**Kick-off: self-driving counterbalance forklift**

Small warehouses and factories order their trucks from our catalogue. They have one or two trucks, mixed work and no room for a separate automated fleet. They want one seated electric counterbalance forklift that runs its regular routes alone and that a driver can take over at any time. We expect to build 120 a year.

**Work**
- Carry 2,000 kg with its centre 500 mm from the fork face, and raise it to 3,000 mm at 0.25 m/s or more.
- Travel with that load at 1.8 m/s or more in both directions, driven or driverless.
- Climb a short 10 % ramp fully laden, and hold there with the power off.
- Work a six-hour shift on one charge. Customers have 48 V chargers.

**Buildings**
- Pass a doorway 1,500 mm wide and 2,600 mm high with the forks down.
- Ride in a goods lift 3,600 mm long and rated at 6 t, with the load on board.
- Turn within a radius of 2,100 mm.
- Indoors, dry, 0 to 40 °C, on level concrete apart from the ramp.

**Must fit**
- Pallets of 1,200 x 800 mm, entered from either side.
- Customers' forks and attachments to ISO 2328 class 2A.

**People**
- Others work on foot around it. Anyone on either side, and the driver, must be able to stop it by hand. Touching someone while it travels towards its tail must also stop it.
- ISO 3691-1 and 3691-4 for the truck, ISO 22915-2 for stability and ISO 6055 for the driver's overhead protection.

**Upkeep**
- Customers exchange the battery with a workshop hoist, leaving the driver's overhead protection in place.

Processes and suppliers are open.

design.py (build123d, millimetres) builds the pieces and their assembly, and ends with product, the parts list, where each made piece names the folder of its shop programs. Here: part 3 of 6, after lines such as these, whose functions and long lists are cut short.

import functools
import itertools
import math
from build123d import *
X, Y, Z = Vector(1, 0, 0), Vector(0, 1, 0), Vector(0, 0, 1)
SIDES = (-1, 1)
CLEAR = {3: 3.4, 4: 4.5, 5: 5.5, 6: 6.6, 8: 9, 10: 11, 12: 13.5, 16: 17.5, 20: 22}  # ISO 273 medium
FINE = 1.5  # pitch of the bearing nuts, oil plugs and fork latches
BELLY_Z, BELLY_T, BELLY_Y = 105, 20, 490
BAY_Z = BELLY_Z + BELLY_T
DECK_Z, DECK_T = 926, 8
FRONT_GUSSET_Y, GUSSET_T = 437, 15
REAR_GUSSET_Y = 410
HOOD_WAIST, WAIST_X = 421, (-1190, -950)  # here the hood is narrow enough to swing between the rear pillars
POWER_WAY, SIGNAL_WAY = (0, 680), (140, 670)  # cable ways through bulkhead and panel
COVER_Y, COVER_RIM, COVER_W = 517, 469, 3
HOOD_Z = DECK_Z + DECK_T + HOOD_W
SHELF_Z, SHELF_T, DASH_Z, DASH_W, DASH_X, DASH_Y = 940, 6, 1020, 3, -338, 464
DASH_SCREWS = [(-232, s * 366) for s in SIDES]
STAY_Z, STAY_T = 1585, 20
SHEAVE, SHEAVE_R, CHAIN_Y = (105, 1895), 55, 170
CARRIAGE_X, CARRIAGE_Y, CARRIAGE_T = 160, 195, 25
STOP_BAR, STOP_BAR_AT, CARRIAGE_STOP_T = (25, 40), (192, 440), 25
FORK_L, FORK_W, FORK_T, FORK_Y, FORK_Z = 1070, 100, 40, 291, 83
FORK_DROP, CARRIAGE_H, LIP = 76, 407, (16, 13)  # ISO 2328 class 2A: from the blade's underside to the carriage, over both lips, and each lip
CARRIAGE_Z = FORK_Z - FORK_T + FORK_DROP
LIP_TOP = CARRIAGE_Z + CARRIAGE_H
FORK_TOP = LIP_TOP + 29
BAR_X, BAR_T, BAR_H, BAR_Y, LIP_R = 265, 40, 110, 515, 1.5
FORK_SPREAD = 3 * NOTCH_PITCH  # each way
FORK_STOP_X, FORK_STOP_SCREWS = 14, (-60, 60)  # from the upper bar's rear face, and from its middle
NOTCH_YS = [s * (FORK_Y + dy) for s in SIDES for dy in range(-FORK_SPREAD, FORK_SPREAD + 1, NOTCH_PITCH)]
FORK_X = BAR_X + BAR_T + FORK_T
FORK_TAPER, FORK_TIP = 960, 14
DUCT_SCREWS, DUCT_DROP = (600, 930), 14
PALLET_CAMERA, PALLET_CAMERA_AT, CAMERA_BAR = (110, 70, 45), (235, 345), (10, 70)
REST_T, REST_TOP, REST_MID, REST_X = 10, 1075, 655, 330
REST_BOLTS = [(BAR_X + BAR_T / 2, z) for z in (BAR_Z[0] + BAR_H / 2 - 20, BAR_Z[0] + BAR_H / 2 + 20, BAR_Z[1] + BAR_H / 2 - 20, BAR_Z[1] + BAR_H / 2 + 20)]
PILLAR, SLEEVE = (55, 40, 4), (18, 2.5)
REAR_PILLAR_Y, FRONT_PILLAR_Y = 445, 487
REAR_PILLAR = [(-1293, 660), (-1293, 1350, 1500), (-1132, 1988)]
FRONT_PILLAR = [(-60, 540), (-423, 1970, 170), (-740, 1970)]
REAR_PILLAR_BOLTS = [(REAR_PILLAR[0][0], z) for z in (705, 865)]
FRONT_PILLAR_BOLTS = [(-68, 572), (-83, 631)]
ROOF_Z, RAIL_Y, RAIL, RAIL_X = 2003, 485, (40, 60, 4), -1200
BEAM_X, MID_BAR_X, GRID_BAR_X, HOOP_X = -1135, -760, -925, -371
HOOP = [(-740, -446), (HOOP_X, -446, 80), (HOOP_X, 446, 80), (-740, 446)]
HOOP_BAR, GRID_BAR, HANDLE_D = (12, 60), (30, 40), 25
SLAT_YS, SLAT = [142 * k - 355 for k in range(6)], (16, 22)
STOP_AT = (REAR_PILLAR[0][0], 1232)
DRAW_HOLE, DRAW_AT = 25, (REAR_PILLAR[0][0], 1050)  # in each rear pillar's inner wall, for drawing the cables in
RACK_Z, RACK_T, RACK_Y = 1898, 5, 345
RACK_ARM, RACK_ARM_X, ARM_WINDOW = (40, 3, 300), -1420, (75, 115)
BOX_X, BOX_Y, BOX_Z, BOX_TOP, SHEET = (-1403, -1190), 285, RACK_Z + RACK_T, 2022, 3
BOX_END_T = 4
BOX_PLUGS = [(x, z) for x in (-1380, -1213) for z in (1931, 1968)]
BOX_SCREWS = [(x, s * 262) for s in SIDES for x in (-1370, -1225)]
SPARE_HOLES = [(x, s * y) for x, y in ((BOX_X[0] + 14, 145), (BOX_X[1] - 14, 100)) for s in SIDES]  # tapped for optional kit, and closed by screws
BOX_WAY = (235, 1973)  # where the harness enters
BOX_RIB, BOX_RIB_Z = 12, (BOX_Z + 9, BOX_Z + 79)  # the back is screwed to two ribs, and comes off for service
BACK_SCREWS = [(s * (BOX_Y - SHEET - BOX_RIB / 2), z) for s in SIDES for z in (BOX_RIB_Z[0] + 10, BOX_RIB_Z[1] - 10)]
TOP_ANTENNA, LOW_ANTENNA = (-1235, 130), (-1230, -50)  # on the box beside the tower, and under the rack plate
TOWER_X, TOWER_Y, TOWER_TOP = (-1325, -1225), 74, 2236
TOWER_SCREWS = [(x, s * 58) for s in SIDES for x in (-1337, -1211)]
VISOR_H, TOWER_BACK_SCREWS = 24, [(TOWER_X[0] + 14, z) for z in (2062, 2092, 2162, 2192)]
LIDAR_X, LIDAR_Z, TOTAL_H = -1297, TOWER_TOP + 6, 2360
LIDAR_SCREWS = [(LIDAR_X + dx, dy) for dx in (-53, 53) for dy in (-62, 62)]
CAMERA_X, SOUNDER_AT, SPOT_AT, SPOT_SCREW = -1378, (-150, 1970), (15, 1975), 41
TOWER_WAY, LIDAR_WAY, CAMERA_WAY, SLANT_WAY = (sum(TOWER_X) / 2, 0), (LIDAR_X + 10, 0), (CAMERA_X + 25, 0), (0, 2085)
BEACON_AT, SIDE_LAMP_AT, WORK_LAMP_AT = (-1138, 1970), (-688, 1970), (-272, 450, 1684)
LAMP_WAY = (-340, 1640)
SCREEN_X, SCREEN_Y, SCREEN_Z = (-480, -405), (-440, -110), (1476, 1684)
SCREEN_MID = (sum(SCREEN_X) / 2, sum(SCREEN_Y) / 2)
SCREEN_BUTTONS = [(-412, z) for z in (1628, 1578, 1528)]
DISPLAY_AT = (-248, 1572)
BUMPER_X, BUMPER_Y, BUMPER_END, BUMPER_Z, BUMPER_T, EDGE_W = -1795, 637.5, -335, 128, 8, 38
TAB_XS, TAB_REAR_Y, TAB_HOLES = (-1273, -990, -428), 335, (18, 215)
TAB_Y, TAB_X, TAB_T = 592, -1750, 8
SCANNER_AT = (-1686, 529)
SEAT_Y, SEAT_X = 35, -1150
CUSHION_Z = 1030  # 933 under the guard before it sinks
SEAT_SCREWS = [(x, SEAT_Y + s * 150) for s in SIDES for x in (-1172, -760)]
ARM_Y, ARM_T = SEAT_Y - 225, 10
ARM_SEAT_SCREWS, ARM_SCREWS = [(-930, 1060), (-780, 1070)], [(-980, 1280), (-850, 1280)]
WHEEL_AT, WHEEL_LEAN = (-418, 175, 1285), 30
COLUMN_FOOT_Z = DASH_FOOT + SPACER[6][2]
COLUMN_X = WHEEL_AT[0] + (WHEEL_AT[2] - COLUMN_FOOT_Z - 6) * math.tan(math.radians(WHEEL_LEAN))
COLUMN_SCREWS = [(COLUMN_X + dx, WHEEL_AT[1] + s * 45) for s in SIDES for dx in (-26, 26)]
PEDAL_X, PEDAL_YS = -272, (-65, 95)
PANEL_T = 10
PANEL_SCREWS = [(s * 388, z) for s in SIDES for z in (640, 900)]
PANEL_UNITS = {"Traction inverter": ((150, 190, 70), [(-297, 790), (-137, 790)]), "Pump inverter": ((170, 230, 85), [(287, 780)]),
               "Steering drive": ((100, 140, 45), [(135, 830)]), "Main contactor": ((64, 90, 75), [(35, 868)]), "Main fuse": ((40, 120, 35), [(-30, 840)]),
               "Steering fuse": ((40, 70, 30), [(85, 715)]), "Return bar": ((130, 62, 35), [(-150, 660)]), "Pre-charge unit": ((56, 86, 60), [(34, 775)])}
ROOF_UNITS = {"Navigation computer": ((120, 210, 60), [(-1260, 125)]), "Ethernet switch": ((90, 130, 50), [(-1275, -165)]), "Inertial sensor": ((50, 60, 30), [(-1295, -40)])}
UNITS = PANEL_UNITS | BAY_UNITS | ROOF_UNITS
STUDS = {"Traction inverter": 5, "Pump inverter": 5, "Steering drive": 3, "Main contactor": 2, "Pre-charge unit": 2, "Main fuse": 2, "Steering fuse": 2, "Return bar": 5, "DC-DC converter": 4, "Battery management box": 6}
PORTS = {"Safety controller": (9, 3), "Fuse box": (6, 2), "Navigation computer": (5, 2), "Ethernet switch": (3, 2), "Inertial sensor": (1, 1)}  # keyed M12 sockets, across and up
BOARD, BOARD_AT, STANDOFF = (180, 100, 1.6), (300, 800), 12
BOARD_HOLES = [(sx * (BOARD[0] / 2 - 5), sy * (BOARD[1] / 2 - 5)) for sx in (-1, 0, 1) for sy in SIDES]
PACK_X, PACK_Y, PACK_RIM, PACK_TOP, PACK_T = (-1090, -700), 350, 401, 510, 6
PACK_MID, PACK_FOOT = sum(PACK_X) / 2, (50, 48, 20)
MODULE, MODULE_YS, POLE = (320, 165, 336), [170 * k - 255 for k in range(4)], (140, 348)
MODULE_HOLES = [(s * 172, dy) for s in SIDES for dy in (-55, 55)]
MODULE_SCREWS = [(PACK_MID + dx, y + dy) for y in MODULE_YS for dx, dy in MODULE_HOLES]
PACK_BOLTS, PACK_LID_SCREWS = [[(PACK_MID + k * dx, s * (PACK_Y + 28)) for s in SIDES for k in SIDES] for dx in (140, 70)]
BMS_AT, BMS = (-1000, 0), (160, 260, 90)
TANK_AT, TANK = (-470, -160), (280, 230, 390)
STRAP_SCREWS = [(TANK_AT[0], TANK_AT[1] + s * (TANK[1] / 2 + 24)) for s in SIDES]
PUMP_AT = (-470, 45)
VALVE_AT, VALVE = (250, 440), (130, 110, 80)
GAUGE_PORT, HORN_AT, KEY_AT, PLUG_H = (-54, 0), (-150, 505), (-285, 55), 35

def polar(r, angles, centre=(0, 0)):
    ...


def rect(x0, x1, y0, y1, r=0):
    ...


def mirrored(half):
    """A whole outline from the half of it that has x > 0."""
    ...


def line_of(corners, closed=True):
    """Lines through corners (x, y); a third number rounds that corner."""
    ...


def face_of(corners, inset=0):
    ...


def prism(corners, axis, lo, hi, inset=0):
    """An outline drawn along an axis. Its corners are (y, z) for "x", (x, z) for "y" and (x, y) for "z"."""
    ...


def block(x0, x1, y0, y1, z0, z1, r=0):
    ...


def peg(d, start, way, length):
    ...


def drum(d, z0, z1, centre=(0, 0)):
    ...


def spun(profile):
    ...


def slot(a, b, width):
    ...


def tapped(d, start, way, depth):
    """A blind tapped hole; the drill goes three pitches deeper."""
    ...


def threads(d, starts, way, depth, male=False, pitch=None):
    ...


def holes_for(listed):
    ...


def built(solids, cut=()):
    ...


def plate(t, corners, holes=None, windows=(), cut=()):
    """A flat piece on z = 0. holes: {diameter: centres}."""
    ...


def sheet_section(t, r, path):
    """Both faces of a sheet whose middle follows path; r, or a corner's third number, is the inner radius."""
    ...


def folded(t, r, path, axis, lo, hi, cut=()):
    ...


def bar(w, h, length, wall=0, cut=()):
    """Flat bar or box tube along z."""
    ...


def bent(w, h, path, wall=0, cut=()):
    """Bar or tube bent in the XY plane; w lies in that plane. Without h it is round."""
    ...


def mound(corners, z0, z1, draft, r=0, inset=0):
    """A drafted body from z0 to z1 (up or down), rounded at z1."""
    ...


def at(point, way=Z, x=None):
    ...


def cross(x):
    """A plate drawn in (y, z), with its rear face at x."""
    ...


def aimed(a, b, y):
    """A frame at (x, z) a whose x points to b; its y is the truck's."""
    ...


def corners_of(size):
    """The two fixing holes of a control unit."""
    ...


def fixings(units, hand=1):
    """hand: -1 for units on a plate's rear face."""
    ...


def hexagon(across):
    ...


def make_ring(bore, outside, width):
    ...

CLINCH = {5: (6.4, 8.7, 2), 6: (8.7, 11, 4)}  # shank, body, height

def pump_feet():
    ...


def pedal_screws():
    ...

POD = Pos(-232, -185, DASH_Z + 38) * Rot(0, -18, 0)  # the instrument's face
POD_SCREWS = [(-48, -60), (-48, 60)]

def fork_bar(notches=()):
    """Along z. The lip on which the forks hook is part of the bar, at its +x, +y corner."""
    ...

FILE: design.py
def make_upper_fork_bar():
    stop_threads = [tapped(6, (FORK_STOP_X - BAR_T / 2, BAR_H / 2 - LIP[1], BAR_Y + y), -Y, 14) for y in FORK_STOP_SCREWS]
    return built([fork_bar(NOTCH_YS)], stop_threads)


def make_lower_fork_bar():
    return fork_bar()


def make_stop_bar():  # meets the stop under the crosshead
    return bar(*STOP_BAR, 2 * CARRIAGE_Y)


def make_camera_bar():
    return bar(*CAMERA_BAR, 2 * CARRIAGE_Y, cut=[peg(6, (-CAMERA_BAR[0] / 2, -dz, CARRIAGE_Y + dy), X, CAMERA_BAR[0]) for dy, dz in corners_of(PALLET_CAMERA)])


def make_chain_lug():
    return plate(STAY_T, rect(144, 215, 146, CARRIAGE_Y), {CLEAR[16]: [(SHEAVE[0] + SHEAVE_R, CHAIN_Y)]})


FORK_PATH = [(FORK_X - FORK_T / 2, FORK_TOP), (FORK_X - FORK_T / 2, FORK_Z - FORK_T / 2, 46), (FORK_X + FORK_L, FORK_Z - FORK_T / 2)]


HOOK_W, HOOK_PLAY = 60, 1.5
FORK_BACK = FORK_X - FORK_T
LATCH_X, LATCH_TRAVEL = FORK_BACK - 12, 8


def upper_hook():
    top, lip = LIP_TOP - LIP[1], FORK_BACK - LIP[0] - HOOK_PLAY
    seat = LIP_TOP
    corner = [(lip, seat + 3, 2), (lip + 5, seat + 3, 2)]  # clears the lip's edge
    return [(FORK_BACK, seat), (FORK_BACK, FORK_TOP), (lip - 20, FORK_TOP, 10), (lip - 20, top + HOOK_PLAY), (lip, top + HOOK_PLAY), *corner, (lip + 5, seat)]


def lower_hook():
    low, lip, heel = CARRIAGE_Z + LIP[1], FORK_BACK - LIP[0] - HOOK_PLAY, FORK_BACK + 8
    return [(heel, CARRIAGE_Z - HOOK_PLAY), (lip, CARRIAGE_Z - HOOK_PLAY), (lip, low - HOOK_PLAY), (lip - 18, low - HOOK_PLAY), (lip - 18, low - 38, 12), (heel, low - 38)]


FORK_THREADS = [t for s in SIDES for t in threads(6, [(x, FORK_Z - DUCT_DROP, s * FORK_W / 2) for x in DUCT_SCREWS], Z * -s, 12)]
FORK_THREADS += threads(16, [(LATCH_X, FORK_TOP, 0)], -Y, FORK_TOP - LIP_TOP + LIP[1], pitch=FINE)


def make_fork():
    """A standard fork arm with its ISO 2328 class 2A hooks, drawn lying on its side: x forward, y up."""
    tip = FORK_X + FORK_L
    with BuildPart() as fork:
        add(bent(FORK_T, FORK_W, FORK_PATH))
        add(prism([(FORK_TAPER, FORK_Z - FORK_T), (tip, FORK_Z - FORK_TIP), (tip, FORK_Z - FORK_T)], "z", -FORK_W, FORK_W), mode=Mode.SUBTRACT)
        add(prism(rect(0, tip, -FORK_W / 2, FORK_W / 2, FORK_W / 2 - 2), "y", 0, 700), mode=Mode.INTERSECT)
        add([prism(hook, "z", -HOOK_W / 2, HOOK_W / 2) for hook in (upper_hook(), lower_hook())])
        add(holes_for(FORK_THREADS) + [peg(5, (tip - 14, FORK_Z, s * 18), -Y, FORK_T) for s in SIDES], mode=Mode.SUBTRACT)
    return fork.part


def make_fork_stop():  # comes off with the forks, to make room for an attachment's hooks
    half = FORK_Y - FORK_SPREAD - HOOK_W / 2
    return bar(12, 20, 2 * half, cut=[peg(CLEAR[6], (0, -10, half + y), Y, 20) for y in FORK_STOP_SCREWS])


def make_latch_body(long=26):
    return built([spun([(0, -long), (7.1, -long), (8, 0.9 - long), (8, 0), (0, 0)]), prism(hexagon(19), "z", 0, 8)], [drum(10.06, -long, 8)])


def make_latch_plunger(long=26):
    """Its pin stands in a notch of the lip, or in the bay's front wall."""
    tip = -long - LATCH_TRAVEL
    return built([spun([(0, tip), (4.2, tip), (5, tip + 0.8), (5, 8.3), (9.6, 8.3), (9.6, 16, 8), (15.5, 26, 3), (14, 34, 6), (0, 37.3)])])


DUCT, DUCT_X = (20, 20, 2), (380, 1290)
SENSOR_SCREW = 13  # from the duct's front end

# Wall, diameter and place. The screws go in through the wall on +x, and clamp the other wall to the fork
DUCT_HOLES = [(s, d, x - DUCT_X[0]) for x in DUCT_SCREWS for s, d in zip(SIDES, (CLEAR[6], 11.5))] + [(1, CLEAR[4], DUCT_X[1] - DUCT_X[0] - SENSOR_SCREW)]
FORK_SENSOR_THREADS = threads(4, [(8, 0, -SENSOR_SCREW)], -X, 10)


def make_fork_duct():
    return bar(*DUCT[:2], DUCT_X[1] - DUCT_X[0], DUCT[2], [peg(d, (0, 0, z), X * s, DUCT[0]) for s, d, z in DUCT_HOLES])


def make_fork_sensor():
    return built([block(-10, 10, -12, 12, 0, 62, 3), prism(rect(-7.5, 8, -7.7, 7.7, 1.5), "z", -25, 4)], holes_for(FORK_SENSOR_THREADS))


def make_backrest_side():
    return plate(REST_T, rect(260, 382, 118, REST_TOP + 22, 42), {CLEAR[12]: REST_BOLTS})


def make_backrest_rail():
    return bar(60, REST_T, 2 * BAR_Y)


def make_backrest_bar():
    return bar(30, REST_T, REST_TOP - REST_MID - REST_T)


# Overhead guard

def rear_pillar(s):
    bolts = [drum(SLEEVE[0], -30, 30, p) for p in REAR_PILLAR_BOLTS] + [drum(4, -30, 30, (STOP_AT[0], STOP_AT[1] + dz)) for dz in (-27, 27)]
    draw_in = peg(DRAW_HOLE, (*DRAW_AT, 0), Z * s, PILLAR[1])
    return bent(*PILLAR[:2], REAR_PILLAR, PILLAR[2], bolts + [drum(14, -30, 30, STOP_AT), drum(18, -30, 30, BEACON_AT), draw_in])


def make_right_rear_pillar():
    return rear_pillar(-1)


def make_left_rear_pillar():
    return rear_pillar(1)


def make_front_pillar():
    holes = [drum(SLEEVE[0], -30, 30, p) for p in FRONT_PILLAR_BOLTS] + [drum(4, -30, 30, (SIDE_LAMP_AT[0] + s * SPOT_SCREW, SIDE_LAMP_AT[1])) for s in SIDES]
    return bent(*PILLAR[:2], FRONT_PILLAR, PILLAR[2], holes + [drum(14, -30, 30, p) for p in (SIDE_LAMP_AT, LAMP_WAY)])


def make_pillar_sleeve():  # keeps a bolt from crushing the tube
    return make_ring(SLEEVE[0] - 2 * SLEEVE[1], SLEEVE[0], PILLAR[1])


def make_pillar_plate():  # fills the room that the hood needs to swing past the pillar
    face, inner, edge = REAR_PILLAR[0][0] + PILLAR[0] / 2 + 1, REAR_PILLAR_Y - PILLAR[1] / 2 + 1, HOOD_WAIST + 3
    step_x, front = (x - 3 for x in WAIST_X)
    outline = [(face, inner), (face + 12, inner), (face + 12, REAR_GUSSET_Y), (step_x, REAR_GUSSET_Y, 4), (step_x, edge, 8), (front, edge, 7), (front, COVER_RIM - 1), (face, COVER_RIM - 1)]
    return plate(HOOD_Z - DECK_Z, outline)


def make_pillar_pad():
    return plate(GUSSET_T, [(-88, 548), (-40, 548), (-66, 655), (-114, 655)], {CLEAR[12]: FRONT_PILLAR_BOLTS})


def make_right_rail():
    return bar(*RAIL[:2], -890 - RAIL_X, RAIL[2])


def make_left_rail():
    holes = [peg(d, (RAIL[0] / 2, BEACON_AT[1] - ROOF_Z + RAIL[1] / 2, BEACON_AT[0] - RAIL_X + dx), -X, deep) for d, dx, deep in ((4, -24, 6), (12, 0, RAIL[0]), (4, 24, 6))]
    return bar(*RAIL[:2], MID_BAR_X - RAIL[0] / 2 - RAIL_X, RAIL[2], holes)


def make_rail_cap():
    return plate(SHEET, rect(-RAIL[0] / 2, RAIL[0] / 2, -RAIL[1] / 2, RAIL[1] / 2, 1.5 * RAIL[2]))


def make_roof_beam():
    half = REAR_PILLAR_Y - PILLAR[1] / 2
    return bar(80, 50, 2 * half, 4, [peg(25, (-40, ROOF_Z - SHEET - 25 - BOX_WAY[1], half + BOX_WAY[0]), X, 6)])


def make_beam_cover():
    return plate(SHEET, rect(BEAM_X - 48, BEAM_X + 40, RAIL[0] / 2 - RAIL_Y, RAIL_Y - RAIL[0] / 2))


def make_mid_bar():
    return bar(*RAIL[:2], 2 * FRONT_PILLAR_Y + PILLAR[1], RAIL[2])


def make_grid_bar():
    return bar(*GRID_BAR, 2 * RAIL_Y - RAIL[0])


def make_roof_link():  # the right one stands left of the battery's middle, clear of its sling
    return bar(*GRID_BAR, MID_BAR_X - GRID_BAR_X - (RAIL[0] + GRID_BAR[0]) / 2)


def make_roof_hoop():
    return bent(*HOOP_BAR, HOOP)


def make_front_slat():
    return bar(*SLAT, HOOP_X - 6 - MID_BAR_X - RAIL[0] / 2)


def make_rear_slat():
    return bar(*SLAT, GRID_BAR_X - GRID_BAR[0] / 2 - BEAM_X - 40)


def by_pillar(along, behind):
    """A point (x, z) behind the front pillar's centre line."""
    foot, way = Vector(*FRONT_PILLAR[0]), (Vector(*FRONT_PILLAR[1][:2]) - Vector(*FRONT_PILLAR[0])).normalized()
    return tuple(foot + way * along + Z.cross(way) * behind)[:2]


HANDLE = [by_pillar(838, PILLAR[0] / 2), (*by_pillar(838, 112), 50), (*by_pillar(1190, 112), 50), by_pillar(1190, PILLAR[0] / 2)]


def make_grab_handle():
    return bent(HANDLE_D, 0, HANDLE)


SHELF_WAYS = [(POD.position.X, POD.position.Y), (COLUMN_X, WHEEL_AT[1])]


def make_dash_shelf():
    inner = FRONT_PILLAR_Y - PILLAR[1] / 2
    return plate(SHELF_T, rect(-336, -126, -inner, inner), {6: DASH_SCREWS + COLUMN_SCREWS, 24: SHELF_WAYS})


KICK_PATH = [(-326, SHELF_Z - 1), (-50, 850, 90), (-92, 617)]  # it leaves 100 for the toes beyond each treadle


def make_kick_panel():
    foot = aimed(KICK_PATH[2], KICK_PATH[1], 0)
    return folded(2, 0, KICK_PATH, "y", -DASH_Y, DASH_Y, [foot * block(-5, 75, s * 346, s * 480, -10, 10) for s in SIDES])


def make_dash_side():
    return plate(SHEET, [(-334, SHELF_Z), (-222, 846, 150), (-150, 668), (-80, 668), (-46, 852, 92), (-166, 892), (-166, SHELF_Z)])


SWIVEL_SCREWS = [(SCREEN_MID[0], SCREEN_MID[1] + s * 38) for s in SIDES]
ROOF_PLATE_Z, ROOF_PLATE_T = ROOF_Z - 66, 8


def make_roof_plate():
    return plate(ROOF_PLATE_T, rect(-472, HOOP_X + 6, -350, 260, 8), {8: SWIVEL_SCREWS, 24: [SCREEN_MID]})


def make_lamp_bracket():
    x, _, z = WORK_LAMP_AT
    return plate(5, [(x - 64, z - 92, 8), (x + 20, z - 92, 8), (x + 20, z), (x - 20, z), (x - 86, z - 24, 8)])


def make_lamp_shelf():
    x, y, _ = WORK_LAMP_AT
    outer = FRONT_PILLAR_Y + PILLAR[1] / 2
    return plate(5, [(x - 20, outer), (x - 20, y - 20, 10), (x + 20, y - 20, 10), (x + 20, outer)], {CLEAR[8]: [(x, y)]})


WORK_LAMP_THREADS = threads(8, [(0, 0, 0)], Z, 14)


def make_work_lamp():
    """On its stem at z = 0; it shines along x."""
    fins = [prism([(-36, 36, 6), (-10, 30), (-10, 114), (-36, 108, 6)], "y", y - 2, y + 2) for y in range(-30, 31, 12)]
    return built([block(-16, 34, -50, 50, 22, 122, 16), drum(26, 0, 26), *fins], holes_for(WORK_LAMP_THREADS))


SPOT_HEAD = Pos(0, 14, 20) * Rot(45, 0, 0)


def make_spot_lamp():
    """On its foot at z = 0, shining outward and down (-y)."""
    foot = [block(-SPOT_SCREW - 8, SPOT_SCREW + 8, -10, 10, 0, 4), block(-14, 14, -10, 10, 3, 30)]
    return built([*foot, SPOT_HEAD * block(-32, 32, -25, 25, 0, 52, 9)], [drum(CLEAR[4], 0, 4, (s * SPOT_SCREW, 0)) for s in SIDES])


def make_spot_lens():
    return built([SPOT_HEAD * prism(rect(-23, 23, -16, 16, 7), "z", 52, 54)])


def make_beacon_base():
    return built([block(-32, 32, -28, 28, 0, 8), drum(36, 8, 48)], [drum(CLEAR[4], 0, 8, (s * 24, 0)) for s in SIDES])


def make_beacon_body():
    return built([spun([(0, 48), (31, 48), (31, 62), (25, 72), (25, 98), (0, 98)])])


def make_beacon_lens():
    return built([spun([(0, 98), (25, 98), (25, 132, 7), (0, 132)])])


# Roof box and tower

def make_rack_arm():
    size, wall, length = RACK_ARM
    return bar(size, size, length, wall, [prism(rect(-13, 13, *ARM_WINDOW, 6), "x", size / 2 - wall, size / 2)])


def make_arm_cap():
    half = RACK_ARM[0] / 2
    return plate(SHEET, rect(-half, half, -half, half, 1.5 * RACK_ARM[1]))


def make_rack_plate():
    return plate(RACK_T, rect(-1425, -1112, -RACK_Y, RACK_Y, 10), {CLEAR[6]: BOX_SCREWS, CLEAR[5]: fixings(ROOF_UNITS), 12.5: [LOW_ANTENNA],
                                                                   7: [(x, s * y) for x, y in ((-1344, 296), (-1274, 296), (-1413, 200)) for s in SIDES]})


def make_rack_hanger():
    return plate(8, rect(-320, 320, BOX_Z, BOX_Z + 90), {25: [BOX_WAY]})


def make_roof_box():
    wall, foot = BOX_Y - SHEET / 2, BOX_Z + SHEET / 2
    path = [(-wall + 42, foot), (-wall, foot), (-wall, BOX_TOP - SHEET / 2, 35), (wall, BOX_TOP - SHEET / 2, 35), (wall, foot), (wall - 42, foot)]
    holes = [drum(CLINCH[6][0], BOX_Z, BOX_Z + SHEET, p) for p in BOX_SCREWS]
    holes += [drum(d, 2000, BOX_TOP, p) for d, places in ((CLINCH[6][0], TOWER_SCREWS), (CLINCH[5][0], camera_screws()), (25, [TOWER_WAY]), (14, [CAMERA_WAY]), (12.5, [TOP_ANTENNA]), (4, SPARE_HOLES)) for p in places]
    holes += [peg(10, (x, -BOX_Y, z), Y, 2 * BOX_Y) for x, z in BOX_PLUGS]
    return folded(SHEET, 3, path, "x", BOX_X[0] + BOX_END_T, BOX_X[1] - BOX_END_T, holes)


def camera_screws():
    return [(CAMERA_X, s * 20) for s in SIDES]


SOUNDER = (92, 80, 16)


def box_end(holes):
    return plate(BOX_END_T, mirrored([(BOX_Y, BOX_Z, 6), (BOX_Y, BOX_TOP, 38)]), holes)


def make_box_back():
    return box_end({4: [(SPOT_AT[0] + s * SPOT_SCREW, SPOT_AT[1]) for s in SIDES] + fixings({"sounder": (SOUNDER, [SOUNDER_AT])}, -1), 12.5: [SOUNDER_AT, SPOT_AT], CLEAR[5]: BACK_SCREWS})


def make_box_rib():
    low, high = BOX_RIB_Z
    return bar(BOX_RIB, BOX_RIB, high - low, cut=[peg(5, (-BOX_RIB / 2, 0, z - low), X, BOX_RIB) for _, z in BACK_SCREWS[:2]])


ANTENNA_STUD = 18


def make_antenna():  # its lead leaves through the stud
    return built([spun([(0, -ANTENNA_STUD), (6, -ANTENNA_STUD), (6, 0), (24, 0), (22, 32, 12), (0, 32)])])


def make_box_front():
    return box_end({24: [BOX_WAY]})


def make_sounder():
    louvres = [block(-w, w, y - 1.5, y + 1.5, SOUNDER[2] - 3, 20) for y in range(-28, 29, 8) for w in [round(math.sqrt(33 ** 2 - y * y))]]
    return built([prism(rect(-SOUNDER[0] / 2, SOUNDER[0] / 2, -SOUNDER[1] / 2, SOUNDER[1] / 2, 4), "z", 0, SOUNDER[2])], louvres + [drum(4.5, 0, 20, p) for p in corners_of(SOUNDER)])


def make_tower_foot():
    return plate(5, rect(TOWER_X[0] - 24, TOWER_X[1] + 24, -TOWER_Y - 4, TOWER_Y + 4, 6), {CLEAR[6]: TOWER_SCREWS, 26: [TOWER_WAY]})


def make_tower_shell():
    front, wall = TOWER_X[1] - SHEET / 2, TOWER_Y - SHEET / 2
    holes = [peg(CLEAR[4], (x, -TOWER_Y, z), Y, 2 * TOWER_Y) for x, z in TOWER_BACK_SCREWS]
    return folded(SHEET, 3, [(TOWER_X[0], -wall), (front, -wall), (front, wall), (TOWER_X[0], wall)], "z", BOX_TOP + 5, TOWER_TOP, holes)


def make_tower_back():
    """It comes out under the visor and over the foot's screws."""
    rear, lip, wall = TOWER_X[0] + SHEET / 2, TOWER_X[0] + 24, TOWER_Y - 1.5 * SHEET
    holes = [peg(14, (TOWER_X[0], 0, z), X, 5) for z in (SLANT_WAY[1], 2150)] + [peg(4, (x, -TOWER_Y, z), Y, 2 * TOWER_Y) for x, z in TOWER_BACK_SCREWS]
    return folded(SHEET, 3, [(lip, -wall), (rear, -wall), (rear, wall), (lip, wall)], "z", BOX_TOP + 10, TOWER_TOP - VISOR_H - 1, holes)


def make_tower_visor():
    rear, wall = LIDAR_X - 66 + SHEET, TOWER_Y - SHEET / 2
    return folded(SHEET, 3, [(TOWER_X[0], -wall), (rear, -wall), (rear, wall), (TOWER_X[0], wall)], "z", TOWER_TOP - VISOR_H, TOWER_TOP)


def make_tower_top():
    return plate(LIDAR_Z - TOWER_TOP, rect(LIDAR_X - 66, TOWER_X[1] + 2, -TOWER_Y - 2, TOWER_Y + 2, 4), {6: LIDAR_SCREWS, 24: [LIDAR_WAY]})


def make_lidar_mount():
    """The levelling mount, as it is sold with the lidar."""
    knobs = [peg(13, (x, y, 17), way, 12) for x, y, way in ((-50, -28, -X), (-50, 28, -X), (-25, -50, -Y), (25, -50, -Y), (-25, 50, Y), (25, 50, Y))]
    return built([block(-62, 62, -71, 71, 0, 6), prism(rect(-52, 52, -52, 52, 10), "z", 6, 24), *knobs], [drum(CLEAR[6], 0, 6, (x - LIDAR_X, y)) for x, y in LIDAR_SCREWS])


def make_lidar_body():
    return built([prism(rect(-52, 52, -52, 52, 9), "z", 24, 70)], [block(-53, -50, -36, 36, 30, 64)])


def make_lidar_plate():
    """The cover of its connector bay, with four screw heads."""
    return built([prism(rect(-35.5, 35.5, 30.5, 63.5, 3), "x", -51.5, -50), *[peg(4.5, (-51, y, z), -X, 2) for y in (-30, 30) for z in (36, 58)]])


def make_lidar_head():
    top = TOTAL_H - LIDAR_Z
    return built([prism(rect(-52, 52, -52, 52, 9), "z", 70, 78), spun([(0, 78), (36, 78), (46, top - 7), (48, top - 7), (48, top - 3), (38, top), (0, top)])])


SLANT = at((-1376, 0, 2160), Vector(-1, 0, 1).normalized(), Y)  # the angled scanner's seat
SCANNER_PLAN, SCANNER_SCREWS = rect(-31, 31, -31, 31, 5), [(s * 22, 0) for s in SIDES]
SCANNER_THREADS = threads(5, [(*p, 0) for p in SCANNER_SCREWS], Z, 10)
SLANT_Y, SLANT_CHEEK_T, SLANT_SCREWS = 36, 5, (-16, -40)


def on_slant(across, along):
    """A point (x, z) beside the angled scanner's axis."""
    return tuple((SLANT * Pos(0, across, along)).position)[::2]


def make_slant_bracket():
    """The scanner stands on z = 0, and both flanges hang down."""
    wall, end = SLANT_Y - SHEET / 2, SLANT_SCREWS[1] - 10
    outline = prism(mirrored([(34, 1), (34, -10), (10, end, 5)]), "x", -SLANT_Y, SLANT_Y)
    holes = [drum(d, -5, 1, p) for d, places in ((CLEAR[5], SCANNER_SCREWS), (14, [(0, 0)])) for p in places] + [peg(CLEAR[5], (-SLANT_Y, 0, z), X, 2 * SLANT_Y) for z in SLANT_SCREWS]
    return built([prism(sheet_section(SHEET, 3, [(-wall, end), (-wall, -SHEET / 2), (wall, -SHEET / 2), (wall, end)]), "y", -40, 40) & outline], holes)


def make_slant_cheek():
    outline = [(TOWER_X[0], 2098), (TOWER_X[0], 2148), (*on_slant(-12, -8), 5), (*on_slant(12, -8), 5)]
    return plate(SLANT_CHEEK_T, outline, {5: [on_slant(0, z) for z in SLANT_SCREWS]})


def make_scanner_base():
    return built([prism(SCANNER_PLAN, "z", 0, 26)], holes_for(SCANNER_THREADS))


def make_scanner_dome():
    heads = [drum(5, 28, 30.5, (sx * 26, sy * 26)) for sx in SIDES for sy in SIDES]
    return built([prism(SCANNER_PLAN, "z", 26, 28), spun([(0, 28), (26, 28), (25, 72, 6), (0, 72)]), *heads])


STRIP_R = 3 + SHEET / 2  # bends in flat strip, on its middle
CAMERA_BRACKET, CAMERA_BRACKET_W = [(-38.5, 80), (-38.5, SHEET / 2, STRIP_R), (38.5, SHEET / 2, STRIP_R), (38.5, 80)], 30
CAMERA_SCREWS = (53, 62, 71)  # above the box, on each side


def make_camera_bracket():
    """Drawn in (y, z)."""
    return bent(SHEET, CAMERA_BRACKET_W, CAMERA_BRACKET, cut=[*[peg(CLEAR[4], (-45, z, 0), X, 90) for z in CAMERA_SCREWS], *[peg(5.5, (y, 0, 0), Y, SHEET) for _, y in camera_screws()]])


CAMERA_THREADS = [t for s in SIDES for t in threads(4, [(0, s * 37, z) for z in CAMERA_SCREWS], Y * -s, 8)]


def make_camera():
    return built([block(-30, 24, -37, 37, 40, 84, 3), block(-40, 0, -37, 37, 82, 85)], holes_for(CAMERA_THREADS))


def make_camera_window():
    return built([block(-31.5, -30, -32, 32, 45, 79)])


# Screen and buttons

SWIVEL_L = ROOF_PLATE_Z - SCREEN_Z[1]
SWIVEL_FOOT = [(SCREEN_MID[0], SCREEN_MID[1] + s * 46) for s in SIDES]
DISPLAY = (236, 150)


def make_screen_swivel():
    top = prism(slot((0, -38), (0, 38), 40), "z", SWIVEL_L - 8, SWIVEL_L)
    solids = [prism(slot((0, -40), (0, 40), 46), "z", 0, 12), drum(72, 12, 48), prism(rect(-24, 24, -24, 24, 8), "z", 48, SWIVEL_L - 8), top]
    set_screws = [peg(7, (0, s * 24, z), Y * -s, 3) for s in SIDES for z in (65, 89, SWIVEL_L - 22)]
    return built(solids, [drum(20, 0, SWIVEL_L), *set_screws, *[drum(6.6, 0, 12, (0, s * 46)) for s in SIDES], *[drum(9, SWIVEL_L - 8, SWIVEL_L, (0, s * 38)) for s in SIDES]])


def make_screen_case():
    (x0, x1), (y0, y1), (z0, z1), h = SCREEN_X, SCREEN_Y, SCREEN_Z, SHEET / 2
    holes = [drum(CLEAR[6], z1 - 5, z1, p) for p in SWIVEL_FOOT] + [drum(25, z1 - 5, z1, SCREEN_MID)] + [peg(22.3, (x0, *p), X, 5) for p in SCREEN_BUTTONS]
    y, z = DISPLAY_AT
    window = prism(rect(y - DISPLAY[0] / 2 + 8, y + DISPLAY[0] / 2 - 8, z - DISPLAY[1] / 2 + 8, z + DISPLAY[1] / 2 - 8, 2), "x", x0, x0 + 5)
    return folded(SHEET, 3, [(x1 - SHEET, z1 - h), (x0 + h, z1 - h), (x0 + h, z0 + h), (x1 - SHEET, z0 + h)], "y", y0, y1, [*holes, window])


PAD_T = 10


def make_screen_pad():  # stiffens the case under the swivel
    x, y = SCREEN_MID
    return plate(PAD_T, rect(x - 26, x + 26, y - 65, y + 65, 5), {6: SWIVEL_FOOT, 25: [SCREEN_MID]})


def make_screen_back():
    (_, x1), (y0, y1), (z0, z1), h = SCREEN_X, SCREEN_Y, SCREEN_Z, SHEET / 2
    return folded(SHEET, 3, [(SCREEN_X[0] + 6, y0 + h), (x1 - h - SHEET, y0 + h), (x1 - h - SHEET, y1 - h), (SCREEN_X[0] + 6, y1 - h)], "z", z0 + SHEET + 0.5, z1 - SHEET - 0.5, [peg(CLEAR[4], (RIB_X, y0, sum(SCREEN_Z) / 2), Y, y1 - y0)])


RIB_X, RIB = SCREEN_X[1] - 20, 10


def make_screen_rib():
    length = SCREEN_Z[1] - SCREEN_Z[0] - 2 * SHEET
    return bar(RIB, RIB, length, cut=[peg(4, (0, -RIB / 2, length / 2), Y, RIB)])


def make_display():
    w, h = DISPLAY[0] / 2, DISPLAY[1] / 2
    clips = [prism([(s * (h - 9), -SHEET - 0.1), (s * (h - 7.3), -SHEET - 0.1), (s * (h - 9), -16)], "x", x - 10, x + 10) for s in SIDES for x in (-70, 70)]
    ledge = block(-w, w, h - 3, h + 3, 0, 10)
    return built([prism(rect(-w, w, -h, h, 3), "z", 0, 4), prism(rect(8.3 - w, w - 8.3, 8.3 - h, h - 8.3, 2), "z", -38, 0), ledge, *clips], [block(30 - w, w - 8, 12 - h, h - 8, 3, 4)])


def make_display_glass():
    w, h = DISPLAY[0] / 2, DISPLAY[1] / 2
    return built([block(31.5 - w, w - 9.5, 13.5 - h, h - 9.5, 3, 4)])


def make_button_body():
    """22 mm panel button: the collar seats on z = 0, the fixing ring lies behind a 3 mm panel."""
    return built([drum(29.5, 0, 11), drum(22, -14, 0), block(-5, 5, -9, 9, -47, -14)])


BUTTON_THREADS = threads(22, [(0, 0, -13)], Z, 12.5, male=True, pitch=1.5)


def make_button_ring():
    return make_ring(22, 29, 6)


def make_stop_head():
    return built([spun([(0, 11), (13, 11), (13, 20), (20, 24), (20, 35, 4), (0, 39)])])


def make_selector_knob():
    return built([drum(26, 11, 16), block(-4, 4, -13, 13, 16, 30, 2)])


def make_start_cap():
    return built([drum(29.5, 11, 22)])


def make_station_base():
    knock_outs = [peg(21, (0, s * 38, 16), Y * -s, 1.5) for s in SIDES]
    return built([prism(rect(-34, 34, -38, 38, 6), "z", 0, 32)], [drum(4.5, 0, 32, (0, s * 27)) for s in SIDES] + knock_outs)


def make_station_lid():
    corners = [(sx * 26, sy * 30) for sx in SIDES for sy in SIDES]
    heads = [drum(9, 51, 53, p) - drum(7, 51, 52.5, p) for p in corners]
    return built([prism(rect(-34, 34, -38, 38, 6), "z", 32, 53)], [*heads, *[drum(9, 32, 53, (0, s * 27)) for s in SIDES]])


def make_station_collar():
    return built([drum(44, 0, 1), drum(29.5, 1, 11)])


# Bumper

BUMPER_GRIP = 8  # the rubber edge sits this far over the plate's rim


def bumper_line(inset, r):
    return [(BUMPER_END, inset - BUMPER_Y), (BUMPER_X + inset, inset - BUMPER_Y, r), (BUMPER_X + inset, BUMPER_Y - inset, r), (BUMPER_END, BUMPER_Y - inset)]


def scanner_frames():
    return [Pos(SCANNER_AT[0], s * SCANNER_AT[1], BUMPER_Z + BUMPER_T) * Rot(0, 0, s * 135) for s in SIDES]


HOOD_SCREWS = [(-22, s * 24) for s in SIDES]


def make_bumper_plate():
    inset = EDGE_W - BUMPER_GRIP
    inner = [(BUMPER_END, 550), (-1595, 550, 20), (-1695, 460, 20), (-1716, 370, 20)]
    outline = bumper_line(inset, 150 - inset) + inner + [(x, -y, *r) for x, y, *r in reversed(inner)]
    tabs = [(x + dx, s * (TAB_Y - TAB_HOLES[0])) for s in SIDES for x in TAB_XS for dx in (-20, 20)] + [(TAB_X + TAB_HOLES[0], s * TAB_REAR_Y + dy) for s in SIDES for dy in (-20, 20)]
    return plate(BUMPER_T, outline, {8: tabs, 6: [tuple((f * Pos(*p)).position)[:2] for f in scanner_frames() for p in HOOD_SCREWS]})


def make_safety_edge():
    path = line_of(bumper_line(0, 150), closed=False)
    z = BUMPER_Z
    profile = [(0, z - 15, 8), (EDGE_W, z - 15), (EDGE_W, z), (EDGE_W - BUMPER_GRIP, z), (EDGE_W - BUMPER_GRIP, z + BUMPER_T), (EDGE_W, z + BUMPER_T), (EDGE_W, z + 12), (0, z + 12, 8)]
    with BuildPart() as edge:
        sweep(Plane(origin=(BUMPER_END, -BUMPER_Y, 0), x_dir=Y, z_dir=X) * face_of(profile), path=path)
    return edge.part


def make_bumper_tab():
    """x runs from the bumper toward the truck."""
    top, low = BUMPER_Z + BUMPER_T + TAB_T / 2, BELLY_Z - TAB_T / 2
    cut = [prism(slot((TAB_HOLES[0] - 3, y), (TAB_HOLES[0] + 3, y), 9), "z", 130, 150) for y in (-20, 20)] + [drum(CLEAR[10], 90, 110, (TAB_HOLES[1], 0))]
    return folded(TAB_T, 10, [(0, top), (50, top), (86, low), (TAB_HOLES[1] + 20, low)], "y", -38, 38, cut)


def make_cable_guard():
    return bar(20, 30, 230, 2, [peg(6, (-10, 0, z), X, 20) for z in (15, 215)])  # the holes take cable ties


SCANNER_TOP = 116


def make_scanner_hood():
    """x points away from the truck; the scanner hangs from the top."""
    cut = [drum(CLEAR[6], 0, 5, p) for p in HOOD_SCREWS] + [drum(5.5, 100, 120, (y, x)) for x, y in SCANNER_SCREWS] + [drum(14, 100, 120)]
    cut += [prism(slot(*polar(24, [a]), *polar(34, [a]), 4), "z", 100, 120) for a in (-135, -45, 45, 135)]
    return folded(SHEET, 3, [(38, 1.5), (-44, 1.5), (-44, SCANNER_TOP - 1.5), (38, SCANNER_TOP - 1.5)], "y", -41, 41, cut)


SCANNER_GUARD, SKIRT_H, KERB_H = [(-40, -42.5), (41, -42.5, STRIP_R), (41, 42.5, STRIP_R), (-40, 42.5)], 25, 16


def make_scanner_skirt():
    return bent(SHEET, SKIRT_H, SCANNER_GUARD)


def make_scanner_kerb():
    return bent(SHEET, KERB_H, SCANNER_GUARD)


# Driver's place

SEAT_THREADS = threads(8, [(x, -225, z) for x, z in ARM_SEAT_SCREWS], Y, 18)


def make_seat():
    """Drawn about its own centre line."""
    rails = [block(-1185, -745, s * 135, s * 165, HOOD_Z, HOOD_Z + 6) for s in SIDES] + [block(-1150, -780, s * 138, s * 162, HOOD_Z + 5, 985) for s in SIDES] + [block(SEAT_X - 6, SEAT_X + 22, -200, 200, 962, 1000, 4)]
    back = prism(mirrored([(228, 1020, 60), (232, 1200, 200), (182, 1412, 60)]), "x", SEAT_X, SEAT_X + 105)
    back = back.fillet(22, [e for e in back.edges() if abs((e @ 0).X - (e @ 1).X) < 1e-3])
    panel = mound(mirrored([(156, 1075, 25), (140, 1375, 25)]), 0, 9, 30).moved(cross(SEAT_X - 1))
    studs = [peg(44, (SEAT_X + 2, s * 43, 1262), X, 10) for s in SIDES] + [prism(slot((s * 72, 1305), (s * 72, 1358), 16), "x", SEAT_X + 4, SEAT_X + 12) for s in SIDES]
    studs += [peg(12, (SEAT_X + 3, -72, 1232), X, 8), peg(12, (SEAT_X - 2, -186, 1278), X, 8)]  # screw heads
    studs += [peg(d, (SEAT_X + 45, s * 200, 1030), Y * s, length) for s in SIDES for d, length in ((84, 28), (26, 32))]  # the backrest's hinges
    cushion = block(-1100, -665, -215, 215, 982, CUSHION_Z, 22)
    pan = [block(-1140, -675, -208, 208, 978, 1004, 10), *[prism([(-1155, 975, 35), (-740, 985, 20), (-740, 1095, 20), (-1060, 1110), (-1085, 1200, 25), (-1140, 1200, 20)], "y", s * 205, s * 225) for s in SIDES]]
    belt = [block(-1075, -1000, 220, 262, 1005, 1080, 10), block(-1050, -1004, 236, 242, 1075, 1125, 2), block(-1030, -985, -208, -186, 1025, 1105, 6)]  # reel, tongue and buckle
    arm = [block(-1130, -830, 250, 318, 1185, 1238, 14), block(-1120, -1070, 200, 280, 1150, 1205, 8)]
    with BuildPart() as seat:
        add([back - panel, *studs, cushion, *pan, *rails, *arm, *belt])
        add([drum(9, HOOD_Z, HOOD_Z + 6, (x, y - SEAT_Y)) for x, y in SEAT_SCREWS] + holes_for(SEAT_THREADS), mode=Mode.SUBTRACT)
    return seat.part


def make_armrest_bracket():
    outline = [(-955, 1030, 20), (-745, 1045, 20), (-745, 1180, 20), (-820, 1305, 20), (-1010, 1305, 20), (-1045, 1130, 20)]
    return plate(ARM_T, outline, {CLEAR[8]: ARM_SEAT_SCREWS + ARM_SCREWS}, [slot((-975, 1120 + dz), (-815, 1165 + dz), 12) for dz in (0, 40)])


ARM_FACE = ARM_Y - ARM_T
ARM_THREADS = threads(8, [(x, ARM_FACE, z) for x, z in ARM_SCREWS], -Y, 18)
ARM_STOP = Pos(-592, ARM_FACE - 75, 1236) * Rot(0, 22, 0)


def make_armrest():
    inner, outer = ARM_FACE, ARM_FACE - 112
    profile = [(-1165, 1262, 20), (-870, 1238, 200), (-590, 1178, 22), (-535, 1213, 14), (-745, 1298), (-815, 1305), (-830, 1345, 20), (-1165, 1312, 18)]
    body = prism(profile, "y", outer, inner)
    body = body.fillet(12, [e for e in body.edges() if abs((e @ 0).Y - (e @ 1).Y) < 1e-3]) & prism(rect(-1170, -538, outer - 1, inner + 1, 45), "z", 1100, 1400)
    seams = [prism(sheet_section(2, 0, line), "y", y - 1.5, y + 1.5) for y in (outer, inner)
             for line in ([(-1125, 1296), (-900, 1316), (-825, 1304)], [(-1125, 1278), (-915, 1294), (-770, 1278), (-590, 1212)])]
    hatch = prism([(-860, 1238), (-774, 1218), (-774, 1246, 4), (-860, 1262, 4)], "y", outer - 1, outer + 3)
    levers = [block(-9, 9, -9, 9, -10, 34, 4).moved(Pos(x, inner - dy, z) * Rot(0, 22, 0)) for x, z, dy in ((-738, 1295, 24), (-728, 1291, 54), (-738, 1295, 84))]
    keys = [block(-24, 24, -10, 10, -8, 14, 5).moved(Pos(-655, inner - dy, 1262) * Rot(0, 22, 0)) for dy in (28, 56, 84)]
    return built([body, *levers, *keys, ARM_STOP * drum(34, -10, 3)], [*seams, hatch, *holes_for(ARM_THREADS)])


WHEEL = Pos(*WHEEL_AT) * Rot(0, -WHEEL_LEAN, 0)  # z along the column, origin in the rim's plane
COLUMN_TOP, STEER_UNIT_H, HORN_WAY = -175, 95, (-17, 0)
STEER_UNIT_SCREWS = [(0, s * 44) for s in SIDES]
SHROUD_SCREWS = [(s * 28, 0) for s in SIDES]
STEER_UNIT_THREADS = threads(5, [(*p, COLUMN_TOP + STEER_UNIT_H) for p in SHROUD_SCREWS], -Z, 12)


def make_column_foot():
    return plate(6, rect(-38, 38, -60, 60, 8), {CLEAR[6]: [(x - COLUMN_X, y - WHEEL_AT[1]) for x, y in COLUMN_SCREWS], 32: [(0, 0)]})


def column_length():
    return (WHEEL_AT[2] - COLUMN_FOOT_Z - 6) / math.cos(math.radians(WHEEL_LEAN)) + COLUMN_TOP - 6


def make_column():
    """Its foot is mitred through z = 0."""
    tube = bar(40, 50, column_length() + 40, 3).moved(Pos(0, 0, -40))
    return built([tube], [Rot(0, WHEEL_LEAN, 0) * block(-90, 90, -40, 40, -90, 0)])


def make_column_head():
    return plate(6, rect(-40, 40, -55, 55, 10), {6: STEER_UNIT_SCREWS, 20.5: [(0, 0)]})


def make_steering_sensor():
    z = COLUMN_TOP
    return built([prism(slot((0, -42), (0, 42), 24), "z", z, z + 8), drum(74, z, z + STEER_UNIT_H)], [drum(20.1, z + 30, 0), *[drum(6.6, z, z + 8, p) for p in STEER_UNIT_SCREWS], *holes_for(STEER_UNIT_THREADS)])


STEER_SHAFT_THREADS = threads(8, [(0, 0, -30)], -Z, 18)


def make_steering_sensor_shaft():
    return built([drum(20, COLUMN_TOP + 30.1, -55), prism(hexagon(16), "z", -55, -30)], holes_for(STEER_SHAFT_THREADS))


def shroud_form(w):
    top = COLUMN_TOP + STEER_UNIT_H + SHEET
    return mound(rect(-66, 70, -84, 84, 40), top - 185 - w, top - w, 4, 20 - w, w)

def make_column_shroud():
    top = COLUMN_TOP + STEER_UNIT_H
    lever = prism(slot((8, -150), (8, -205), 22), "y", -100, -60)
    return built([shroud_form(0)], [shroud_form(SHEET), drum(24, top - 1, top + 5), lever, *[drum(5.5, top - 1, top + 5, p) for p in SHROUD_SCREWS]])


def make_handwheel():
    spoke = prism([(-46, -42, 30), (46, -42, 30), (40, 60), (22, 165), (-22, 165), (-40, 60)], "z", -12, 0).moved(Pos(0, 0, -20) * Rot(9, 0, 0))
    knob = spun([(0, 0), (11, 0), (10, 28), (23, 38, 8), (23, 62, 16), (0, 62)]).moved(Pos(-4, 136, -4))
    solids = [Solid.make_torus(166, 12.5), spoke, spun([(0, -55), (30, -55), (40, -28), (36, -4, 5), (0, -4)]), knob]
    return built(solids, [prism(hexagon(16.04), "z", -55, -30), drum(9, -30, -20), drum(20, -20, 0), drum(5, -55, 0, HORN_WAY)])


def make_horn_cap():
    return built([spun([(0, -9), (10.04, -9), (10.04, -4), (29, -4), (28, 2, 3), (0, 4)])])


PEDAL_HINGE, PEDAL_RISE, PEDAL_PRESS = (0, 22), 48, 15


def make_pedal_base():
    solids = [block(-36, 146, -32, 32, 0, 5), *[prism([(-16, 0), (22, 0), (12, 34, 8), (-12, 34, 8)], "y", s * 20, s * 28) for s in SIDES], peg(8, (0, -22, PEDAL_HINGE[1]), Y, 44), block(62, 112, -26, 26, 4, 36, 5)]
    return built(solids, [drum(6.6, 0, 5, (x - PEDAL_X, 0)) for x, _ in pedal_screws()[:2]])


def make_pedal_treadle():
    """Along x from its hinge."""
    ribs = [block(30, 140, y - 2, y + 2, 10, 14) for y in range(-20, 21, 10)]
    return built([prism(rect(24, 146, -28, 28, 12), "z", 3, 11), block(0, 30, -19.8, 19.8, 0, 9), peg(20, (0, -19.8, 0), Y, 39.6), *ribs], [peg(8.1, (0, -20, 0), Y, 40)])


def make_instrument():
    return built([prism([(-62, -78, 16), (62, -78, 55), (62, 78, 55), (-62, 78, 16)], "z", 0, 7)], [block(-36, 38, -52, 52, 6, 7), *[drum(4.5, 0, 7, p) for p in POD_SCREWS]])


# Electrics and hydraulics

def make_controller_panel():
    return plate(PANEL_T, rect(-402, 402, 625, 915, 10), {CLEAR[8]: PANEL_SCREWS, 6: fixings(PANEL_UNITS, -1), 90: [POWER_WAY], 50: [SIGNAL_WAY]})


def stud_spots(size, n):
    return [(24 * (k - (n - 1) / 2), 32 - size[1] / 2) for k in range(n)]


def port_spots(across, up):
    return [(22 * (i - (across - 1) / 2), 24 * (j - (up - 1) / 2)) for j in range(up) for i in range(across)]


def control_unit(size, hole=6.6, studs=0, ports=None):
    """A base plate with two fixing holes, a case, a signal plug or a field of sockets, and a row of terminal studs."""
    w, h, high = size[0] / 2, size[1] / 2, size[2]
    solids = [block(-w, w, -h, h, 0, 6), block(2 - w, w - 2, 18 - h, h - 18, 5, high - 10, 3)]
    solids += [drum(12, high - 11, high, p) for p in port_spots(*ports)] if ports else [block(-14, 14, h - 34, h - 20, high - 11, high)]
    solids += [drum(14, high - 11, high, p) for p in stud_spots(size, studs)]
    return built(solids, [drum(hole, 0, 6, p) for p in corners_of(size)])


def make_unit(name):
    return control_unit(UNITS[name][0], CLEAR[6], STUDS.get(name, 0), PORTS.get(name))


def roof_threads(name):
    return threads(5, [(*p, 0) for p in corners_of(UNITS[name][0])], Z, 13)


def make_roof_unit(name):
    """Screwed from below the rack plate, with its sockets toward the box's back, through which it slides out."""
    long, wide, high = UNITS[name][0]
    sockets = [peg(12, (-long / 2, y, high / 2 + z), -X, 10) for y, z in port_spots(*PORTS[name])]
    return built([block(-long / 2, long / 2, -wide / 2, wide / 2, 0, high, 3), *sockets], holes_for(roof_threads(name)))


def make_battery_plug():
    """It sits on the management box's contacts, and is pulled off by its handle."""
    pins, top = stud_spots(BMS, STUDS["Battery management box"]), BMS[2]
    y = pins[0][1]
    handle = bent(12, 0, [(-50, y + 15), (-50, y + 70, 20), (50, y + 70, 20), (50, y + 15)]).moved(Pos(0, 0, top + 24))
    return built([block(-76, 76, y - 20, y + 20, top - 10, top + PLUG_H, 3), handle], [drum(13.97, top - 10, top + 1, p) for p in pins])


def make_horn():
    return built([spun([(0, -11), (4, -11), (4, 0), (20, 0), (24, 16), (45, 20), (45, 30, 3), (14, 34), (14, 38), (0, 38)])])


def make_key_switch():
    return built([make_button_body(), drum(24, 11, 14), block(-1.2, 1.2, -4, 4, 14, 22), block(-3, 3, -12, 12, 20, 42, 2)])


def make_pressure_sensor():
    return built([drum(12, -10, 0), prism(hexagon(19), "z", 0, 10), drum(18, 10, 52), drum(12, 52, 64)])


def make_driver_board():
    return plate(BOARD[2], rect(-BOARD[0] / 2, BOARD[0] / 2, -BOARD[1] / 2, BOARD[1] / 2), {3.2: BOARD_HOLES})


def make_standoff():
    return built([prism(hexagon(5.5), "z", 0, STANDOFF), drum(3, -6, 0)], [drum(3, STANDOFF - 7, STANDOFF)])


SLING_D = 26  # the spanner reaches the bolts through these holes, and the crane's hooks go into them


def make_battery_tray():
    y, top, low = PACK_Y - PACK_T / 2, PACK_TOP - PACK_T / 2, BAY_Z + PACK_T / 2
    holes = [drum(d, PACK_TOP - PACK_T, PACK_TOP, p) for d, places in ((6, PACK_LID_SCREWS), (SLING_D, PACK_BOLTS)) for p in places] + [drum(5, BAY_Z, BAY_Z + PACK_T, p) for p in MODULE_SCREWS]
    return folded(PACK_T, PACK_T, mirrored([(PACK_RIM, top), (y, top), (y, low)]), "x", PACK_X[0] + PACK_T, PACK_X[1] - PACK_T, holes)


def make_battery_wall():
    return plate(PACK_T, rect(-PACK_Y, PACK_Y, BAY_Z, PACK_TOP))


def make_battery_foot():
    """Along y from the tray's side."""
    wide, long, high = PACK_FOOT
    return plate(high, rect(-wide / 2, wide / 2, 0, long), {CLEAR[12]: [(0, PACK_BOLTS[-1][1] - PACK_Y)]})


def make_battery_lid():
    return plate(PACK_T, rect(*PACK_X, -PACK_RIM, PACK_RIM, 6), {CLEAR[6]: PACK_LID_SCREWS, SLING_D: PACK_BOLTS, 6: fixings({"box": (BMS, [BMS_AT])}), 60: [BMS_AT]})


def make_cell_module():
    long, wide, high = MODULE[0] / 2, MODULE[1] / 2, MODULE[2]
    gaps = [block(x - 1, x + 1, -wide, wide, high - 12, high) for x in range(-120, 121, 40)]
    solids = [block(-long - 22, long + 22, -wide, wide, 0, 5), block(-long, long, -wide, wide, 5, high), *[drum(16, high - 1, POLE[1], (s * POLE[0], 0)) for s in SIDES]]
    solids.append(block(10, 30, -15, 15, high - 1, high + 8))  # the slave board's socket
    return built(solids, gaps + [drum(CLEAR[5], 0, 5, p) for p in MODULE_HOLES])


TANK_W = 5


def tank_form(w):
    return block(w - TANK[0] / 2, TANK[0] / 2 - w, w - TANK[1] / 2, TANK[1] / 2 - w, w, TANK[2] - w, 30 - w)


TANK_PORTS, PORT_D, PIPE_D, PIPE_BORE = [(-70, -50), (70, -45), (70, 55)], 32, 25, 19  # breather, return and suction


def make_oil_tank():
    return built([tank_form(0)], [tank_form(TANK_W), *[drum(PORT_D, TANK[2] - 10, TANK[2], p) for p in TANK_PORTS]])


def make_tank_stop():
    return bar(8, 60, 100)


def make_tank_strap():
    y, top, low = TANK[1] / 2 + 1.5, TANK[2] + 1.5, 1.5
    return folded(SHEET, 3, [(-y - 40, low), (-y, low), (-y, top, 30), (y, top, 30), (y, low), (y + 40, low)], "x", -20, 20, [drum(9, 0, 5, (0, q - TANK_AT[1])) for _, q in STRAP_SCREWS])


HOSE_TAIL = (18, 30)  # a side outlet: its height over the grommet, and how far it stands out


def make_tank_fitting(head, high, pipe, bore):
    """Its head stands on a grommet, and its pipe dips into it; with a bore, its hose leaves sideways along x."""
    up, out = HOSE_TAIL
    tail = [peg(PIPE_D, (0, 0, up), X, head / 2 + out)] if bore else []
    return built([drum(head, 0, high), drum(PIPE_D, -pipe, 0), *tail], [drum(bore, -pipe, up + bore / 2 + 1), peg(bore - 1, (0, 0, up), X, head)] if bore else [])


def make_pump_unit():
    """The motor lies along y, with the gear pump on its flange at y = 0."""
    solids = [peg(196, (0, 0, 110), Y, 270), *[block(-122, 122, y - 18, y + 18, 0, 22) for y in (30, 230)], block(-45, 45, 90, 190, 200, 235), prism(rect(-42, 42, 60, 165, 8), "y", -60, 0)]
    return built(solids, [drum(11, 0, 22, (x - PUMP_AT[0], y - PUMP_AT[1])) for x, y in pump_feet()])


GAUGE_THREADS = threads(12, [(*GAUGE_PORT, VALVE[2] - 30)], -Z, 14, pitch=FINE)


def make_valve_block():
    w, h, high = VALVE[0] / 2, VALVE[1] / 2, VALVE[2]
    coils = [drum(36, high - 31, high + 20, (x, y)) for x in (-24, 24) for y in (-19, 19)]
    return built([block(-w, w, -h, h, 0, 6), block(-w, w, 17 - h, h - 17, 5, high - 30), *coils], [drum(6.6, 0, 6, p) for p in corners_of(VALVE)] + holes_for(GAUGE_THREADS))


def make_charge_socket():
    return built([prism(slot((-42, 0), (42, 0), 30), "z", 0, 4), drum(70, 0, 16), drum(55.6, -45, 0)], [drum(6.6, 0, 4, (s * 42, 0)) for s in SIDES] + [drum(12, 4, 16, (s * 13, 0)) for s in SIDES])


# The list of pieces

S235, S355, IRON = "mild steel S235", "structural steel S355", "cast iron"
C45, ALLOY, WEAR, CASE = "steel C45", "alloy steel 42CrMo4", "wear steel 450 HB", "case-hardening steel 16MnCr5"
DARK, BLUE, TRIM, BLACK, OILED = "#454545 paint", "#5563b0 paint", "#454545 plastic", "#222222 plastic", "blackened steel"
PIECES, PLACES, COPIES = {}, {}, {}


def put(name, shape, places, entry):
    """Enters a piece in the list, and gives its copies."""
    PIECES[name] = entry if "bought" in entry else {"folder": name.lower().replace(" ", "_"), **entry}
    PLACES[name] = uses(name, places) if isinstance(places, dict) else places if isinstance(places, list) else [places]
    COPIES[name] = [f"{name}-{k + 1}" for k in range(len(PLACES[name]))]
    return [place * shape for place in PLACES[name]]
